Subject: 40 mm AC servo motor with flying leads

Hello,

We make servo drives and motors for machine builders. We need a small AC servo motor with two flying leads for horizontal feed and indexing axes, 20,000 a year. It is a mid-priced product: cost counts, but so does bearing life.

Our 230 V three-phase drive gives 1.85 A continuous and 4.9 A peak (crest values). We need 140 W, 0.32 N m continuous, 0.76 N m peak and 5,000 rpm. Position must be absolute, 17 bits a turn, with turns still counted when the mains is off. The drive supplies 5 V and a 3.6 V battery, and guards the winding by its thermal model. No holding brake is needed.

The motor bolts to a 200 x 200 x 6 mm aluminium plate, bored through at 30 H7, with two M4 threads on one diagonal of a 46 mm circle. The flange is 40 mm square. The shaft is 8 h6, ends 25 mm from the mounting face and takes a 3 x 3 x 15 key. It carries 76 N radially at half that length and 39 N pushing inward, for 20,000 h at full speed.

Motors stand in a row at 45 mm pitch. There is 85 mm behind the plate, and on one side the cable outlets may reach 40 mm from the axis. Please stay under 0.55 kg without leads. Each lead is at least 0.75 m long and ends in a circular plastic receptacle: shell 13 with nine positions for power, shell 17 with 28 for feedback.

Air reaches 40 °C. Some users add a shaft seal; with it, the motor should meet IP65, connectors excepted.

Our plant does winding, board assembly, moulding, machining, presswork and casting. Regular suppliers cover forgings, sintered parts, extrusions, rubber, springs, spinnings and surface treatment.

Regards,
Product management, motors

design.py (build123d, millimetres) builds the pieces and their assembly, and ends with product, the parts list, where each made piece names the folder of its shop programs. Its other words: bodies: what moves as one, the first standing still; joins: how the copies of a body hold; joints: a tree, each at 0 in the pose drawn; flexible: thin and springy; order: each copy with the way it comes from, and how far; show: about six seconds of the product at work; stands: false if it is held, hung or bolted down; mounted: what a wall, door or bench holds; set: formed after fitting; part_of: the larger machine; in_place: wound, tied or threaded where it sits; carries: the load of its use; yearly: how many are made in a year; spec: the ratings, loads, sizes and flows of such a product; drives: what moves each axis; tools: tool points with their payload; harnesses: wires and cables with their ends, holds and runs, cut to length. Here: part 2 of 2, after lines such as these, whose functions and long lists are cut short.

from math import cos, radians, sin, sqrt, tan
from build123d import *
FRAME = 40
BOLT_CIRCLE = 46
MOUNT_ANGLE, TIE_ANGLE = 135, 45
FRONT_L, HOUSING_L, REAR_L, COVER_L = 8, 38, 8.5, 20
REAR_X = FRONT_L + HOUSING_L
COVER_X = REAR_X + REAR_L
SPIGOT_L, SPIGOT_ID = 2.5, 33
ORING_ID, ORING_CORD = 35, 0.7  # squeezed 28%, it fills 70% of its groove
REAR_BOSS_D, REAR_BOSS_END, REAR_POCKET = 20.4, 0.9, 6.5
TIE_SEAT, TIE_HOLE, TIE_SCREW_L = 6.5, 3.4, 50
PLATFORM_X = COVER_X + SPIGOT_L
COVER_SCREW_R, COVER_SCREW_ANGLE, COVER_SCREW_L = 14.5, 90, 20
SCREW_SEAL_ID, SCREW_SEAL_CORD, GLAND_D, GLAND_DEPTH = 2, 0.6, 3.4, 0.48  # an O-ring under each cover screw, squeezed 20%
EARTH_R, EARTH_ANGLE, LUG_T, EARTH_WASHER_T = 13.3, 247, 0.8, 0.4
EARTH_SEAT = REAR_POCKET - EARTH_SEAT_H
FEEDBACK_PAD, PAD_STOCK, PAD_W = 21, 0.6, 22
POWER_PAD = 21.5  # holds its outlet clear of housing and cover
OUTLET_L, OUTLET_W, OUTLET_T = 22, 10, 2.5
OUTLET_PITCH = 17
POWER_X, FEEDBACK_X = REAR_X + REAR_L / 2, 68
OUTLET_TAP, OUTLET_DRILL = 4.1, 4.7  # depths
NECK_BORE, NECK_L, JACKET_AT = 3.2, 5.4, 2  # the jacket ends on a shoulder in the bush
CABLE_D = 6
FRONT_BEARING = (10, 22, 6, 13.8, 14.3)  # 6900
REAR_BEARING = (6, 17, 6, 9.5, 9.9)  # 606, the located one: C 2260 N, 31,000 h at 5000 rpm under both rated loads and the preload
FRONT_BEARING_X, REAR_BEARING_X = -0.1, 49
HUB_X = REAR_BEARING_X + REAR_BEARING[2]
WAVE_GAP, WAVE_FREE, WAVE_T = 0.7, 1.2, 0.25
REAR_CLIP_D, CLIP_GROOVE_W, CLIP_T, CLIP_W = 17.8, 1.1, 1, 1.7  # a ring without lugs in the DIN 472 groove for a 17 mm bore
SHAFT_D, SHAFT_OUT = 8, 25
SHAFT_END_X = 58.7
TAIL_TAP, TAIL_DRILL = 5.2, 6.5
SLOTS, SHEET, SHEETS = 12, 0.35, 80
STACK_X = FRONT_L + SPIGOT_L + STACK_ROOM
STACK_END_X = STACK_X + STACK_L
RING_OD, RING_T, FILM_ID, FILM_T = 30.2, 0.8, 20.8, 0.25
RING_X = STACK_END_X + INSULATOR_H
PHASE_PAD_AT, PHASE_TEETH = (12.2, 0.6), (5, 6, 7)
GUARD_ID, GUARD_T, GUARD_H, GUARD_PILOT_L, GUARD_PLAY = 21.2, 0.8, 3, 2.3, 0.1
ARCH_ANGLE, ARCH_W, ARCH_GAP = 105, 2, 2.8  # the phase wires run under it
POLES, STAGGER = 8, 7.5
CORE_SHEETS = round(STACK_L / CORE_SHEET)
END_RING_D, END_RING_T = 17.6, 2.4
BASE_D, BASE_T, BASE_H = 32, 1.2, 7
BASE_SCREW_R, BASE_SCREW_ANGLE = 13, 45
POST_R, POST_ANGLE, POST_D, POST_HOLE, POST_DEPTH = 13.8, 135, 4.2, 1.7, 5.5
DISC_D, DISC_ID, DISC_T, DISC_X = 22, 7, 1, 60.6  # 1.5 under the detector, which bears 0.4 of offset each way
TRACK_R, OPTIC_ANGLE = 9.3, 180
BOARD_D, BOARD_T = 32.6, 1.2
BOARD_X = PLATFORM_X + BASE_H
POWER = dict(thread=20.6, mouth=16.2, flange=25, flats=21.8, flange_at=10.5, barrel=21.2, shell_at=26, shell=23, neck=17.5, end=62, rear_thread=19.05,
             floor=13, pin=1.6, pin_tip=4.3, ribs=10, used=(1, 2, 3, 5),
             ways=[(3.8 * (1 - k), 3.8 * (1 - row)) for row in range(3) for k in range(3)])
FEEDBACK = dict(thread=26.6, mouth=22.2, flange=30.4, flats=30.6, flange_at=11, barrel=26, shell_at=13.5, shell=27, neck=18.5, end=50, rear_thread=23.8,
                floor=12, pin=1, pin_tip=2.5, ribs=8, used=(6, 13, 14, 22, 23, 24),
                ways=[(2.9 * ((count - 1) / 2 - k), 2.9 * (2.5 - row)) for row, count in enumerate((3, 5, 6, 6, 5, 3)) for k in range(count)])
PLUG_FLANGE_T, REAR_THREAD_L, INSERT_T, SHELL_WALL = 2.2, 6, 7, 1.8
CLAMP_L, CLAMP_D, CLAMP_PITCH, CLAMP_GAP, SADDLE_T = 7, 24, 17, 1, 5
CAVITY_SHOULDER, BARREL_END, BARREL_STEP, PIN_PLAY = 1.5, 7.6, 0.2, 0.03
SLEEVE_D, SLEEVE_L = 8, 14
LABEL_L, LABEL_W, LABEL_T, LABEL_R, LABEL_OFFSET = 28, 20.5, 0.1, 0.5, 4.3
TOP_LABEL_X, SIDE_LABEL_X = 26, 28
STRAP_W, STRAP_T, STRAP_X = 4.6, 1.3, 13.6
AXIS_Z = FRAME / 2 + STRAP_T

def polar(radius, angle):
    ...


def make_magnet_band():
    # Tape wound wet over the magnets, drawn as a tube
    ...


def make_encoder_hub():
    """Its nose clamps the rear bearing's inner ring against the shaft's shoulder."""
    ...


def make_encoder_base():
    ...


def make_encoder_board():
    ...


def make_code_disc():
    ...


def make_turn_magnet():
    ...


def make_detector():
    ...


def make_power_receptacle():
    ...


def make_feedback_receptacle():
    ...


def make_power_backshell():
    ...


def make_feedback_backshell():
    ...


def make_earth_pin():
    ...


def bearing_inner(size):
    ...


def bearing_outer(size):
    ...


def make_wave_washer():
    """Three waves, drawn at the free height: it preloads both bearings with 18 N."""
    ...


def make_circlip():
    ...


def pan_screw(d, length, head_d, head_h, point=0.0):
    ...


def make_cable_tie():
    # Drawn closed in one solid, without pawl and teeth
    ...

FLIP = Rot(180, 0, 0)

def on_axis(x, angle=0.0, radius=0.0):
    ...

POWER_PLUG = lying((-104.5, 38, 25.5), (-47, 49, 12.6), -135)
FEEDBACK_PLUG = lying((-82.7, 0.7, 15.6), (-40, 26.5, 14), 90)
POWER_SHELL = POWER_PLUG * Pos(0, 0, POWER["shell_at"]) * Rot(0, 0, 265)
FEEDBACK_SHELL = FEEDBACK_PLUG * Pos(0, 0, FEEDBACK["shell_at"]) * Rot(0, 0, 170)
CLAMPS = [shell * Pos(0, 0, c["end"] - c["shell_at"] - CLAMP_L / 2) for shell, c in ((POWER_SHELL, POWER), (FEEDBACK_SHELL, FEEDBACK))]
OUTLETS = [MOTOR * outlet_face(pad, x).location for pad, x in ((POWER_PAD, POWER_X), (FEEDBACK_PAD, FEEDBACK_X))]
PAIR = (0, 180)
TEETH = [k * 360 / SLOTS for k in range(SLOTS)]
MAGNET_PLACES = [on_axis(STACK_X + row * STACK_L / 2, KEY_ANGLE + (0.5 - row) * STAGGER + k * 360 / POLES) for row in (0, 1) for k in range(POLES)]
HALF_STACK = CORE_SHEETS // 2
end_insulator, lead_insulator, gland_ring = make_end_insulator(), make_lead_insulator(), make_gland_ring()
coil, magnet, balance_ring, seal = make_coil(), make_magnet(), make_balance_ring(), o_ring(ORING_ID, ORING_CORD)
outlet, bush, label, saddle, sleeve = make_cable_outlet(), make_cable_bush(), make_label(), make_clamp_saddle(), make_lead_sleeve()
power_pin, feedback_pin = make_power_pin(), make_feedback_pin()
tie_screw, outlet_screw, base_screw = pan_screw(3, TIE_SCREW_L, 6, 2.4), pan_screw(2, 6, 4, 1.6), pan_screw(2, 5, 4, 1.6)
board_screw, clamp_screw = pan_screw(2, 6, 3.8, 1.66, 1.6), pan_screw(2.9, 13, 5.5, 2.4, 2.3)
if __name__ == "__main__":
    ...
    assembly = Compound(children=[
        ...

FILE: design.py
        on_axis(STACK_X) * make_magnet_band(),  # Magnet band-1
        *[on_axis(x) * FLIP * balance_ring for x in (STACK_X, STACK_END_X + END_RING_T)],  # Balance ring
        on_axis(FRONT_BEARING_X) * bearing_inner(FRONT_BEARING),  # Front bearing inner-1
        on_axis(FRONT_BEARING_X) * bearing_outer(FRONT_BEARING),  # Front bearing outer-1
        on_axis(FRONT_BEARING_X - WAVE_GAP / 2) * make_wave_washer(),  # Wave washer-1
        on_axis(REAR_BEARING_X) * bearing_inner(REAR_BEARING),  # Rear bearing inner-1
        on_axis(REAR_BEARING_X) * bearing_outer(REAR_BEARING),  # Rear bearing outer-1
        on_axis(REAR_BEARING_X - CLIP_T) * make_circlip(),  # Circlip-1
        on_axis(PLATFORM_X) * make_encoder_base(),  # Encoder base-1
        *[on_axis(PLATFORM_X + BASE_T, BASE_SCREW_ANGLE + a, BASE_SCREW_R) * base_screw for a in PAIR],  # Base screw
        on_axis(HUB_X) * make_encoder_hub(),  # Encoder hub-1
        on_axis(DISC_X) * make_code_disc(),  # Code disc-1
        on_axis(DISC_X + DISC_T) * make_turn_magnet(),  # Turn magnet-1
        on_axis(DISC_X) * pan_screw(2.5, 6, 5, 2.1),  # Hub screw-1
        on_axis(BOARD_X) * make_encoder_board(),  # Encoder board-1
        on_axis(BOARD_X, OPTIC_ANGLE, TRACK_R) * make_detector(),  # Detector-1
        *[on_axis(BOARD_X + BOARD_T, POST_ANGLE + a, POST_R) * board_screw for a in PAIR],  # Board screw
        *[place * gland_ring for place in OUTLETS],  # Gland ring
        *[place * bush for place in OUTLETS],  # Cable bush
        *[place * outlet for place in OUTLETS],  # Cable outlet
        *[place * Pos(side * OUTLET_PITCH / 2, 0, OUTLET_T) * outlet_screw for place in OUTLETS for side in (1, -1)],  # Outlet screw
        POWER_PLUG * make_power_receptacle(),  # Power receptacle-1
        *[POWER_PLUG * Pos(*POWER["ways"][n - 1], POWER["floor"]) * power_pin for n in POWER["used"][:-1]],  # Power pin
        POWER_PLUG * Pos(0, 0, POWER["floor"]) * make_earth_pin(),  # Earth pin-1
        POWER_SHELL * make_power_backshell(),  # Power backshell-1
        FEEDBACK_PLUG * make_feedback_receptacle(),  # Feedback receptacle-1
        *[FEEDBACK_PLUG * Pos(*FEEDBACK["ways"][n - 1], FEEDBACK["floor"]) * feedback_pin for n in FEEDBACK["used"]],  # Feedback pin
        FEEDBACK_SHELL * make_feedback_backshell(),  # Feedback backshell-1
        *[place * Pos(0, 0, -CLAMP_L / 2) * sleeve for place in CLAMPS],  # Lead sleeve
        *[place * saddle for place in CLAMPS],  # Clamp saddle
        *[place * Pos(side * CLAMP_PITCH / 2, CLAMP_GAP / 2 + SADDLE_T) * Rot(-90, 0, 0) * clamp_screw for place in CLAMPS for side in (1, -1)],  # Clamp screw
        Pos(TOP_LABEL_X, LABEL_OFFSET, AXIS_Z + FRAME / 2) * label,  # Label-1
        Pos(SIDE_LABEL_X, -FRAME / 2, AXIS_Z - LABEL_OFFSET) * Rot(90, 0, 0) * label,  # Label-2
        on_axis(STRAP_X) * make_cable_tie(),  # Cable tie-1
    ])


# ---- Wiring ----

# Both leads, about 0.9 m each from outlet to connector, are folded into a hank for storage.
# PASSES: y, z and direction where a lead goes under the cable tie. The tie holds the inner strands only through the outer ones
# LOOPS: each free length
POWER_PASSES = [(43.7, 11.9, [1, -0.35, 0.6]), (37, 35.6, [1, -0.3, 0]), (29.7, 35.2, [1, -0.15, 1.45]), (49, 14.9, [1, 0, 0.4]),
                (47.2, 21.6, [1, 0.25, 0.2])]
POWER_LOOPS = [
    [113, [53, 41, 23], [57, 53, 28], [55, 62, 38], [45, 62, 47], [34, 55, 45], [27, 47, 35], [22, 43, 23]],
    [100, [2, 48, 6], [-12, 51, 4], [-23, 52, 12], [-23, 49, 26], [-13, 45, 34], [0, 41, 36]],
    [213, [34, 31, 34], [55, 27, 34], [75, 22, 39], [89, 17, 53], [89, 14, 74], [72, 16, 86], [52, 20, 84], [36, 24, 71], [24, 27, 53]],
    [183, [-2, 26, 28], [-19, 22, 29], [-37, 23, 32], [-53, 33, 34], [-60, 48, 30], [-53, 62, 21], [-38, 64, 12], [-21, 59, 8], [-3, 53, 10]],
    [226, [34, 44, 23], [54, 36, 29], [75, 32, 36], [95, 38, 42], [104, 57, 45], [93, 75, 42], [72, 78, 36], [52, 69, 30], [33, 57, 26]],
    [66, [0, 44, 14], [-14, 45, 5], [-30, 50, 6]],
]
FEEDBACK_PASSES = [(40.8, 26.8, [1, -0.95, 0.05]), (34.4, 40.6, [1, 0.35, 0.05]), (43.2, 33.8, [1, 0.05, 0.4]), (29.3, 18.6, [1, 0.55, 0.6]),
                   (29.6, 26.7, [1, -0.35, 0.9])]
FEEDBACK_LOOPS = [
    [187, [69, 46, 24], [75, 61, 34], [81, 67, 52], [82, 59, 69], [76, 43, 77], [65, 28, 72], [53, 21, 59], [40, 21, 45], [27, 29, 32]],
    [117, [3, 50, 26], [-11, 57, 25], [-25, 56, 26], [-33, 46, 32], [-28, 34, 38], [-15, 28, 41], [0, 30, 41]],
    [193, [32, 39, 38], [50, 43, 32], [69, 46, 30], [86, 50, 37], [91, 54, 54], [78, 55, 68], [60, 52, 67], [44, 48, 57], [30, 45, 44]],
    [89, [-1, 44, 30], [-14, 42, 25], [-21, 33, 15], [-13, 24, 9], [2, 24, 12]],
    [205, [29, 40, 26], [45, 50, 33], [62, 57, 43], [77, 56, 56], [82, 43, 70], [73, 26, 75], [56, 17, 68], [41, 17, 55], [27, 23, 41]],
    [63, [3, 35, 17], [-11, 39, 11], [-27, 35, 12]],
]

POWER_CORES = [("U", 1, "red"), ("V", 2, "white"), ("W", 3, "black"), ("PE", 5, "green-yellow")]  # net, pin, colour
FEEDBACK_CORES = [("+5V", 22, "red"), ("GND", 23, "black"), ("VBAT", 6, "brown"), ("SCREEN", 24, "grey"), ("SD+", 13, "blue"), ("SD-", 14, "white")]
PHASE_AMPS, ENCODER_AMPS = 1.31, 0.1
GRIP_AT, NECK_AT = 6, 1 - NECK_L  # where a bush holds the jacket, and where its neck holds the cores


def point_of(place, point=(0, 0, 0)):
    return list((place * Pos(point)).position)


def way_of(place, way=(0, 0, 1)):
    return list((place * Pos(way)).position - place.position)


def lead(name, n, c, plug, cores, size, amps, kind, passes, loops, inner_ends, inner_holds, inner_runs, inner_pins, after):
    """One flying lead: its cores end in the connector's crimp pins and on the given ends in the motor."""
    outlet, clamp, crimps = OUTLETS[n - 1], CLAMPS[n - 1], c["floor"] + BARREL_END
    tied = {f"tie {k}": {"by": "Cable tie-1", "at": [STRAP_X, y, z], "along": along, "after": "Cable tie-1"} for k, (y, z, along) in enumerate(passes, 1)}
    grips = ["bush", *tied, "clamp"]
    return {
        "name": f"{name} lead", "after": after,
        "ends": {**inner_ends,
                 "jacket": {"on": f"Cable bush-{n}", "by": "strip", "at": point_of(outlet, (0, 0, JACKET_AT)), "along": way_of(outlet)},
                 "pins": {"on": f"{name} receptacle-1", "by": "ferrule", "at": point_of(plug, (0, 0, crimps)), "out": way_of(plug), "after": f"{name} pin-1",
                          "pins": {str(k): point_of(plug, (*c["ways"][k - 1], crimps)) for k in c["used"]}}},
        "holds": {**inner_holds,
                  "neck": {"by": f"Cable bush-{n}", "at": point_of(outlet, (0, 0, NECK_AT)), "along": way_of(outlet)},
                  "bush": {"by": f"Cable bush-{n}", "at": point_of(outlet, (0, 0, GRIP_AT)), "along": way_of(outlet)}, **tied,
                  "clamp": {"by": f"Lead sleeve-{n}", "at": point_of(clamp, (0, 0, (SLEEVE_L - CLAMP_L) / 2)), "along": way_of(clamp),
                            "after": f"Clamp screw-{2 * n}"}},
        "runs": [*inner_runs, ["jacket", JACKET_AT - NECK_AT, "neck"], ["jacket", GRIP_AT - JACKET_AT, "bush"],
                 *[[a, *loop, b] for a, loop, b in zip(grips, loops, grips[1:])], ["clamp", c["end"] - crimps - 5, "pins"]],
        "cables": [{"kind": kind, "d": CABLE_D, "from": "jacket", "to": "pins",
                    "cores": [[net, str(k), str(pin), colour, amps] for k, (net, pin, colour) in enumerate(cores, 1)]}],
        # The wires in the motor are the lead's own cores with the jacket stripped off, and have no splice
        "wires": [[net, inner, f"jacket.{k}", f"{size} {colour}", amps] for k, ((net, _, colour), inner) in enumerate(zip(cores, inner_pins), 1)],
    }


def round_boss(*places):
    return [point_of(on_axis(*place)) for place in places]


EARTH_STUD = on_axis(REAR_X + EARTH_SEAT, EARTH_ANGLE, EARTH_R)
ARCH = on_axis(RING_X + RING_T + ARCH_GAP / 2, ARCH_ANGLE, GUARD_ID / 2 + GUARD_T + ARCH_GAP / 2)
# Supplies, all from the separate drive, whose torque-off input is the stop circuit:
#   230 V three-phase PWM, 1.85 A crest and 4.9 A peak: power pins 1, 2, 3 - power lead - connection ring - coils - star point
#   protective earth: power pin 5 - ring lug on the rear shield
#   5 V, 0.1 A: feedback pins 22 and 23 - encoder board - detector, clock and RS-485 driver, which answers on pins 13 and 14
#   3.6 V battery, 30 uA: feedback pin 6 - turn counter and low-battery warning
HARNESSES = [
    lead("Power", 1, POWER, POWER_PLUG, POWER_CORES, "AWG22 PTFE 600 V", PHASE_AMPS, "4x0.34 flex cable 600 V 105 C black", POWER_PASSES, POWER_LOOPS,
         inner_ends={**{phase: {"board": "Connection ring-1", "ref": f"J{k}", "out": way_of(on_axis(0, TEETH[tooth]), (0, -0.8, 0.6)), "after": "@rear shield"}
                        for k, (phase, tooth) in enumerate(zip("UVW", PHASE_TEETH), 1)},
                     "earth": {"on": "Earth screw-1", "by": "ring M2.5", "at": point_of(EARTH_STUD), "out": way_of(EARTH_STUD, (*polar(1, 110), 0)),
                               "row": [-1, 0, 0]}},
         inner_holds={"arch": {"by": "Wire guard-1", "at": point_of(ARCH), "along": way_of(ARCH, (0, 1, 0)), "after": "@rear shield"}},
         inner_runs=[["neck", 27, *round_boss((50, 25, 12.8), (48.5, 65, 13.4)), "arch"],
                     ["arch", 11, *round_boss((47.2, 128, 12.3)), "U"],
                     ["arch", 19, *round_boss((47.5, 130, 13.5), (48, 155, 13.2)), "V"],
                     ["arch", 26, *round_boss((48.5, 135, 13), (49.5, 165, 13), (48.5, 190, 13)), "W"],
                     ["neck", 21, *round_boss((49, -18, 13), (49.5, -45, 15)), "earth"]],
         inner_pins=["U.1", "V.1", "W.1", "earth.1"], after="Earth screw-1"),
    lead("Feedback", 2, FEEDBACK, FEEDBACK_PLUG, FEEDBACK_CORES, "AWG28 PTFE", ENCODER_AMPS, "6x0.08 screened twisted-pair flex cable 105 C black",
         FEEDBACK_PASSES, FEEDBACK_LOOPS,
         inner_ends={"encoder": {"board": "Encoder board-1", "ref": "J1", "fitted_in_place": True, "after": "@cover"}},
         # One turn of slack lets the plug be reached with the cover held off
         inner_holds={}, inner_runs=[["neck", 66, *round_boss((69.5, 30, 10.5), (70.5, 90, 9), (70.5, 150, 9.5), (70.5, 210, 9.5), (70.5, 270, 9),
                                                              (68.5, 325, 10)), "encoder"]],
         inner_pins=[f"encoder.{k}" for k in range(1, len(FEEDBACK_CORES) + 1)], after="Cable bush-2"),
]


# ---- Product ----

def copies(name, count, first=1):
    return [f"{name}-{k}" for k in range(first, count + 1)]


def put(names, way, travel):
    return {"put": [names] if isinstance(names, str) else names, "from": way, "travel": travel}


def tapped(d, pitch, start, end, male=False):
    return {"male": male, "d": d, "pitch": pitch, "from": start, "to": end}


def axial_threads(d, pitch, radius, angles, start, end):
    return [tapped(d, pitch, [*polar(radius, a), start], [*polar(radius, a), end]) for a in angles]


def outlet_threads(pad, z):
    return [tapped(2, 0.4, [pad, y, z], [pad - OUTLET_TAP, y, z]) for y in (OUTLET_PITCH / 2, -OUTLET_PITCH / 2)]


def connector_pieces(name, c, shell, rating, grams):
    black = {"material": "PA6-GF30 V0", "finish": "#141414 plastic"}
    return {f"{name} receptacle": {"bought": f"CPC free-hanging connector receptacle {shell}-{len(c['ways'])}, {rating}", "grams": grams, **black,
                                   "threads": [tapped(c["rear_thread"], 1.27, [0, 0, c["shell_at"]], [0, 0, c["shell_at"] + REAR_THREAD_L], True)]},
            f"{name} backshell": {"bought": f"CPC connector backshell, shell {shell}", "grams": grams, **black,
                                  "threads": [tapped(c["rear_thread"], 1.27, [0, 0, 0], [0, 0, REAR_THREAD_L + 2])]},
            f"{name} pin": {"bought": f"CPC crimp pin {c['pin']} mm, gold plated", "material": "brass C260", "finish": "gold", "grams": round(0.18 * c["pin"], 2)}}


def connector_steps(name, pins, n):
    back, side = way_of(CLAMPS[n - 1]), way_of(CLAMPS[n - 1], (0, 1, 0))
    return [{"group": f"{name} connector", "steps": [
        {"put": [f"{name} receptacle-1"]}, put(pins, back, 35), put(f"{name} backshell-1", back, 15),
        put(f"Lead sleeve-{n}", back, 15), put(f"Clamp saddle-{n}", side, 15), put(copies("Clamp screw", 2 * n, 2 * n - 1), side, 20)]},
        put(f"@{name} connector", [-v for v in back], 60)]


def tooth_group(n):
    """One segment is stacked, insulated and wound while it is free on both sides."""
    stack, place = TOOTH_STACKS[n - 1], on_axis(0, TEETH[n - 1])
    return {"group": f"tooth {n}", "steps": [
        {"put": stack[:1]}, *[put(sheet, REAR, 5) for sheet in stack[1:]],
        put(f"Slot liner-{2 * n - 1}", way_of(place, (0, 1, 0)), 6), put(f"Slot liner-{2 * n}", way_of(place, (0, -1, 0)), 6),
        put(f"End insulator-{n}", FRONT, 6), put(f"Lead insulator-{n}", REAR, 6), {"put": [f"Coil-{n}"], "in_place": "wound"}]}


def outlet_steps(n):
    return [put(f"Cable outlet-{n}", CABLE_SIDE, 15), put(copies("Outlet screw", 2 * n, 2 * n - 1), CABLE_SIDE, 18)]


FRONT, REAR, CABLE_SIDE = [-1, 0, 0], [1, 0, 0], [0, 1, 0]
SEGMENTS = range(1, SLOTS + 1)
TOOTH_STACKS = [copies("Stator lamination", n * SHEETS, (n - 1) * SHEETS + 1) for n in SEGMENTS]
ROTOR_STACK, MAGNETS = copies("Rotor lamination", CORE_SHEETS), copies("Magnet", 2 * POLES)
POWER_PINS, FEEDBACK_PINS = [*copies("Power pin", 3), "Earth pin-1"], copies("Feedback pin", len(FEEDBACK["used"]))

product = {
    "name": "AC servo motor, 40 mm frame, 140 W, with absolute encoder and flying leads",
    "yearly": 20000,
    "pieces": {
        "Front shield": {"folder": "front_shield", "material": "aluminium A380", "finish": "aluminium",
                         "threads": axial_threads(3, 0.5, BOLT_CIRCLE / 2, (TIE_ANGLE, TIE_ANGLE + 180), FRONT_L, 0)},
        "Stator housing": {"folder": "stator_housing", "material": "aluminium 6063-T6", "finish": "#17171a anodised"},
        "Rear shield": {"folder": "rear_shield", "material": "aluminium A380", "finish": "#78797a as cast",
                        "threads": [*axial_threads(2, 0.4, COVER_SCREW_R, (COVER_SCREW_ANGLE, COVER_SCREW_ANGLE + 180), REAR_L + SPIGOT_L, REAR_POCKET),
                                    *axial_threads(2, 0.4, BASE_SCREW_R, (BASE_SCREW_ANGLE, BASE_SCREW_ANGLE + 180), REAR_L + SPIGOT_L, REAR_POCKET),
                                    *axial_threads(2.5, 0.45, EARTH_R, [EARTH_ANGLE], EARTH_SEAT, REAR_L + SPIGOT_L),
                                    *outlet_threads(POWER_PAD, POWER_X - REAR_X)]},
        "Encoder cover": {"folder": "encoder_cover", "material": "aluminium A380", "finish": "#78797a as cast",
                          "threads": outlet_threads(FEEDBACK_PAD, FEEDBACK_X - COVER_X)},
        "Shaft": {"folder": "shaft", "material": "steel C45", "finish": "steel",
                  "threads": [tapped(2.5, 0.45, [0, 0, SHAFT_END_X], [0, 0, SHAFT_END_X - TAIL_TAP])]},
        "Stator lamination": {"folder": "stator_lamination", "material": "electrical steel M270-35A", "finish": "steel"},
        "Rotor lamination": {"folder": "rotor_lamination", "material": "electrical steel M400-50A", "finish": "steel"},
        "Slot liner": {"folder": "slot_liner", "material": "PET", "finish": "#f0ead2 plastic", "flexible": True},
        "End insulator": {"folder": "end_insulator", "material": "PPS-GF40", "finish": "#d9c98f plastic"},
        "Lead insulator": {"folder": "lead_insulator", "material": "PPS-GF40", "finish": "#d9c98f plastic"},
        "Wire guard": {"folder": "wire_guard", "material": "PPS-GF40", "finish": "#d9c98f plastic"},
        "Insulating disc": {"folder": "insulating_disc", "material": "PET", "finish": "#f0ead2 plastic"},
        "Connection ring": {"folder": "connection_ring", "material": "FR4", "finish": "green plastic"},
        "Balance ring": {"folder": "balance_ring", "material": "brass C360", "finish": "brass"},
        "Encoder hub": {"folder": "encoder_hub", "material": "aluminium 6061-T6", "finish": "aluminium"},
        "Encoder base": {"folder": "encoder_base", "material": "PBT-GF30", "finish": "black plastic"},
        "Encoder board": {"folder": "encoder_board", "material": "FR4", "finish": "green plastic"},
        "Cable outlet": {"folder": "cable_outlet", "material": "PA6-GF30 V0", "finish": "black plastic"},
        "Cable bush": {"folder": "cable_bush", "material": "rubber FKM", "finish": "black rubber"},
        "Gland ring": {"folder": "gland_ring", "material": "aluminium 5052-H32", "finish": "aluminium"},
        "Label": {"folder": "label", "material": "PET", "finish": "#c9c9c6 plastic"},
        # Only the wire and the tape are bought: the maker winds coils and band in place
        "Coil": {"bought": "enamelled copper winding wire 0.3 mm, grade 2, class 200 for inverter duty, 5.8 m for 76 turns", "material": "copper",
                 "finish": "copper", "grams": 3.7, "set": True},  # its ends are bent onto their pads once the connection ring is on
        "Magnet": {"bought": "NdFeB N48SH arc magnet 5.2 x 2.4 x 14, poles alternating", "material": "NdFeB", "finish": "nickel", "grams": 1.2},
        "Magnet band": {"bought": "glass-fibre banding tape with epoxy resin", "material": "glass fibre", "finish": "#c8b46a plastic", "grams": 0.5},
        "Front bearing inner": {"bought": "BEARING 6900"},
        "Front bearing outer": {"bought": "BEARING 6900", "finish": "blackened steel"},
        "Rear bearing inner": {"bought": "deep groove ball bearing 606-2Z, 6 x 17 x 6", "material": "bearing steel 100Cr6", "finish": "steel", "grams": 1.8},
        "Rear bearing outer": {"bought": "deep groove ball bearing 606-2Z, 6 x 17 x 6", "material": "bearing steel 100Cr6", "finish": "steel", "grams": 4.2},
        "Wave washer": {"bought": "wave spring washer 21.6 x 17.6 x 0.25 for a 22 mm bearing", "material": "spring steel", "finish": "blackened steel",
                        "grams": 0.2, "flexible": True},
        "Circlip": {"bought": "internal circlip 17 x 1 without lugs (bore snap ring)", "material": "spring steel", "finish": "blackened steel",
                    "grams": 0.6, "flexible": True},
        "Joint seal": {"bought": f"ORING {ORING_ID}x{ORING_CORD}", "material": "rubber FKM"},  # the casing runs at about 95 C
        "Screw seal": {"bought": f"ORING {SCREW_SEAL_ID}x{SCREW_SEAL_CORD}", "material": "rubber FKM"},
        "Code disc": {"bought": "reflective chrome-on-glass code disc 22 x 7 x 1, 256 lines and an absolute track", "material": "glass", "finish": "clear",
                      "grams": 0.9},
        "Detector": {"bought": "reflective absolute encoder chip with light source and latching interpolator, 5 x 5 optical QFN, 5 V, 125 C",
                     "material": "epoxy", "finish": "black plastic", "grams": 0.1},
        "Turn magnet": {"bought": "bonded NdFeB ring magnet 10 x 7 x 1, two poles", "material": "NdFeB", "finish": "dark grey plastic", "grams": 0.25},
        "Tie screw": {"bought": f"DIN 7985 cross-recess pan head screw M3 x {TIE_SCREW_L}", "material": "bolt steel 23MnB4", "finish": "zinc steel", "grams": 2.6,
                      "threads": [tapped(3, 0.5, [0, 0, 0], [0, 0, -TIE_SCREW_L], True)]},
        "Cover screw": {"bought": f"ISO7045 M2x{COVER_SCREW_L}"},
        "Earth screw": {"bought": "ISO7045 M2.5x5"},
        "Earth washer": {"bought": "DIN 6798 A serrated lock washer M2.5", "material": "spring steel", "finish": "zinc steel", "grams": 0.05},
        "Hub screw": {"bought": "ISO7045 M2.5x6"},
        "Base screw": {"bought": "ISO7045 M2x5"},
        "Outlet screw": {"bought": "ISO7045 M2x6"},
        "Board screw": {"bought": "TAPPING 2x6"},
        "Clamp screw": {"bought": "TAPPING 2.9x13"},
        **connector_pieces("Power", POWER, 13, "600 V 13 A", 7),
        **connector_pieces("Feedback", FEEDBACK, 17, "250 V 5 A", 8),
        "Earth pin": {"bought": "CPC crimp grounding pin 1.6 mm, gold plated", "material": "brass C260", "finish": "gold", "grams": 0.3},
        "Clamp saddle": {"bought": "CPC cable clamp saddle", "material": "PA6-GF30 V0", "finish": "#141414 plastic", "grams": 1},
        "Lead sleeve": {"bought": "rubber cable sleeve 6 x 8 x 14", "material": "rubber CR", "finish": "black rubber", "grams": 0.4},
        "Cable tie": {"bought": "nylon cable tie 4.6 x 250", "material": "PA6", "finish": "#dcdedd plastic", "grams": 1.8, "flexible": True},  # PA66
    },
    "bodies": {
        "frame": ["Front shield-1"],
        "rotor": ["Shaft-1", *ROTOR_STACK, *MAGNETS, "Magnet band-1", "Balance ring-1", "Balance ring-2", "Front bearing inner-1", "Rear bearing inner-1",
                  "Encoder hub-1", "Code disc-1", "Turn magnet-1", "Hub screw-1"],
    },

    # Every screw in metal is also set with removable thread lock, which no join names
    # The front bearing's outer ring has no join: it slides in its bore, and the wave washer presses it on its balls
    "joins": [
        *[[a, b, "glue"] for stack in (*TOOTH_STACKS, ROTOR_STACK) for a, b in zip(stack, stack[1:])],  # bonding varnish on the sheet
        *[[sheet, "Shaft-1", "press"] for sheet in ROTOR_STACK],
        *[[stack[SHEETS // 2], "Stator housing-1", "glue"] for stack in TOOTH_STACKS],
        *[[liner, stack[SHEETS // 2], "glue"] for n, stack in zip(SEGMENTS, TOOTH_STACKS) for liner in copies("Slot liner", 2 * n, 2 * n - 1)],
        *[[f"{cap} insulator-{n}", stack[end], "glue"] for n, stack in zip(SEGMENTS, TOOTH_STACKS) for cap, end in (("End", 0), ("Lead", -1))],
        *[[f"Coil-{n}", other, "glue"] for n in SEGMENTS  # impregnating resin
          for other in (f"End insulator-{n}", f"Lead insulator-{n}", *copies("Slot liner", 2 * n, 2 * n - 1))],
        ["Connection ring-1", "Wire guard-1", "glue"], ["Insulating disc-1", "Connection ring-1", "glue"],
        *[["Wire guard-1", f"Lead insulator-{n}", "glue"] for n in SEGMENTS],
        *[[f"Coil-{n}", "Connection ring-1", "solder"] for n in SEGMENTS],
        *[[magnet, ROTOR_STACK[k // POLES * HALF_STACK + HALF_STACK // 2], "glue"] for k, magnet in enumerate(MAGNETS)],
        *[["Magnet band-1", magnet, "glue"] for magnet in MAGNETS],
        *[[name, "Shaft-1", "press"] for name in ("Balance ring-1", "Balance ring-2", "Front bearing inner-1", "Rear bearing inner-1")],
        ["Balance ring-1", ROTOR_STACK[0], "glue"], ["Balance ring-2", ROTOR_STACK[-1], "glue"],  # heat eases the brass rings' fit
        ["Rear bearing outer-1", "Rear shield-1", "glue"],  # retaining compound for 175 C
        ["Code disc-1", "Encoder hub-1", "glue"], ["Turn magnet-1", "Encoder hub-1", "glue"],
        ["Detector-1", "Encoder board-1", "solder"],
        *[[pin, "Power receptacle-1", "snap"] for pin in POWER_PINS],
        *[[pin, "Feedback receptacle-1", "snap"] for pin in FEEDBACK_PINS],
        ["Label-1", "Stator housing-1", "glue"], ["Label-2", "Stator housing-1", "glue"],
        ["Cable tie-1", "Stator housing-1", "tie"],  # it goes round housing and hank together, and is cut off at installation
    ],
    "joints": [{"name": "shaft", "type": "hinge", "on": "frame", "moves": "rotor", "at": [0, 0, AXIS_Z], "axis": [1, 0, 0]}],
    "drives": [{"joint": "shaft", "by": ["Coil-1", "Magnet-1"], "rated": 0.32, "peak": 0.76, "speed": 5000 * 6, "brake": False}],
    "tools": [{"on": "Shaft-1", "at": [-SHAFT_OUT / 2, 0, AXIS_Z], "payload_kg": 7.7}],
    "harnesses": HARNESSES,
    "order": [
        # The sheets are stacked in a fixture and bonded all at once, not one by one
        *[tooth_group(n) for n in SEGMENTS],
        {"group": "ring", "steps": [{"put": ["Wire guard-1"]}, put("Connection ring-1", FRONT, 6), put("Insulating disc-1", FRONT, 6)]},
        # The coils' ends wait in their notches while the ring is glued on. Each is then laid on its pad and soldered, and the stator is impregnated
        {"group": "stator", "steps": [{"put": ["@tooth 1"]}, *[put(f"@tooth {n}", REAR, 45) for n in SEGMENTS[1:]], put("@ring", REAR, 8)]},
        {"group": "rotor core", "steps": [{"put": ROTOR_STACK[:1]}, *[put(sheet, REAR, 5) for sheet in ROTOR_STACK[1:]]]},
        {"group": "rotor", "steps": [
            {"put": ["Shaft-1"]}, put("Balance ring-1", REAR, 55), put("@rotor core", REAR, 55),
            *[put(magnet, way_of(place, (1, 0, 0)), 8) for magnet, place in zip(MAGNETS, MAGNET_PLACES)], put("Balance ring-2", REAR, 25),
            {"put": ["Magnet band-1"], "in_place": "wound"}, put(["Front bearing inner-1", "Front bearing outer-1"], FRONT, 35)]},
        # The power lead is earthed and clamped while the shield lies open on the bench
        {"group": "rear shield", "steps": [
            {"put": ["Rear shield-1"]}, put(["Rear bearing inner-1", "Rear bearing outer-1"], FRONT, 15), put("Circlip-1", FRONT, 10),
            put("Joint seal-2", FRONT, 6), put("Joint seal-3", REAR, 6), put("Gland ring-1", CABLE_SIDE, 5), put("Cable bush-1", CABLE_SIDE, 10),
            put("Earth washer-1", FRONT, 12), put("Earth screw-1", FRONT, 18), *outlet_steps(1)]},
        {"group": "front shield", "steps": [
            {"put": ["Front shield-1"]}, put("Joint seal-1", REAR, 6), put("Wave washer-1", REAR, 15)]},
        {"group": "board", "steps": [{"put": ["Encoder board-1"]}, put("Detector-1", FRONT, 5)]},
        {"group": "cover", "steps": [{"put": ["Encoder cover-1"]}, put("Gland ring-2", CABLE_SIDE, 5), put("Cable bush-2", CABLE_SIDE, 10),
                                     *outlet_steps(2), put(copies("Screw seal", 2), REAR, 6)]},
        # With the rear shield held beside the stator, the phase cores go under the guard's arch and onto their pads
        # A fixture guides the rotor against the magnets' pull and backs the rear bearing's inner ring while the shaft is pressed in
        {"put": ["Stator housing-1"]}, put("@stator", FRONT, 45), put("@rear shield", REAR, 15), put("@rotor", FRONT, 60),
        put("@front shield", FRONT, 40), put(copies("Tie screw", 2), REAR, 60),
        put("Encoder base-1", REAR, 10), put(copies("Base screw", 2), REAR, 14),
        put("Encoder hub-1", REAR, 15), put("Hub screw-1", REAR, 14), put("Code disc-1", REAR, 6), put("Turn magnet-1", REAR, 6),
        put("@board", REAR, 10), put(copies("Board screw", 2), REAR, 10),
        # The motor is then run against a master encoder, and the pole offset and what is left of the disc's run-out are stored
        put("@cover", REAR, 20), put(copies("Cover screw", 2), REAR, 25),
        # Outlet, sleeve and backshell are threaded on from a lead's free end, and its pins crimped, before a connector is put together
        *connector_steps("Power", POWER_PINS, 1), *connector_steps("Feedback", FEEDBACK_PINS, 2),
        put("Label-1", [0, 0, 1], 10), put("Label-2", [0, -1, 0], 10), {"put": ["Cable tie-1"], "in_place": "tied"},
    ],
    "show": [{"move": {"shaft": 90}, "seconds": 0.8}, {"move": {"shaft": 180}, "seconds": 0.8},
             {"move": {"shaft": 1080}, "seconds": 2.4, "steady": True}, {"move": {"shaft": 0}, "seconds": 2}],
    "carries": [{"on": ["Shaft-1"], "newtons": 76}],
    "stands": False,
    "mounted": ["Front shield-1"],
    "part_of": "servo axis of a machine",
    "spec": {"grams": 460, "volts": 230, "watts": 140,
             "mates": [["Front shield-1", "PCD 46"]],
             "loads": [{"on": "Shaft-1", "newtons": 76, "way": [0, 0, -1], "at": [-SHAFT_OUT / 2, 0, AXIS_Z]},
                       {"on": "Shaft-1", "newtons": 39, "way": [1, 0, 0], "at": [-SHAFT_OUT, 0, AXIS_Z]},
                       {"joint": "shaft", "newton_metres": 0.76}]},
}
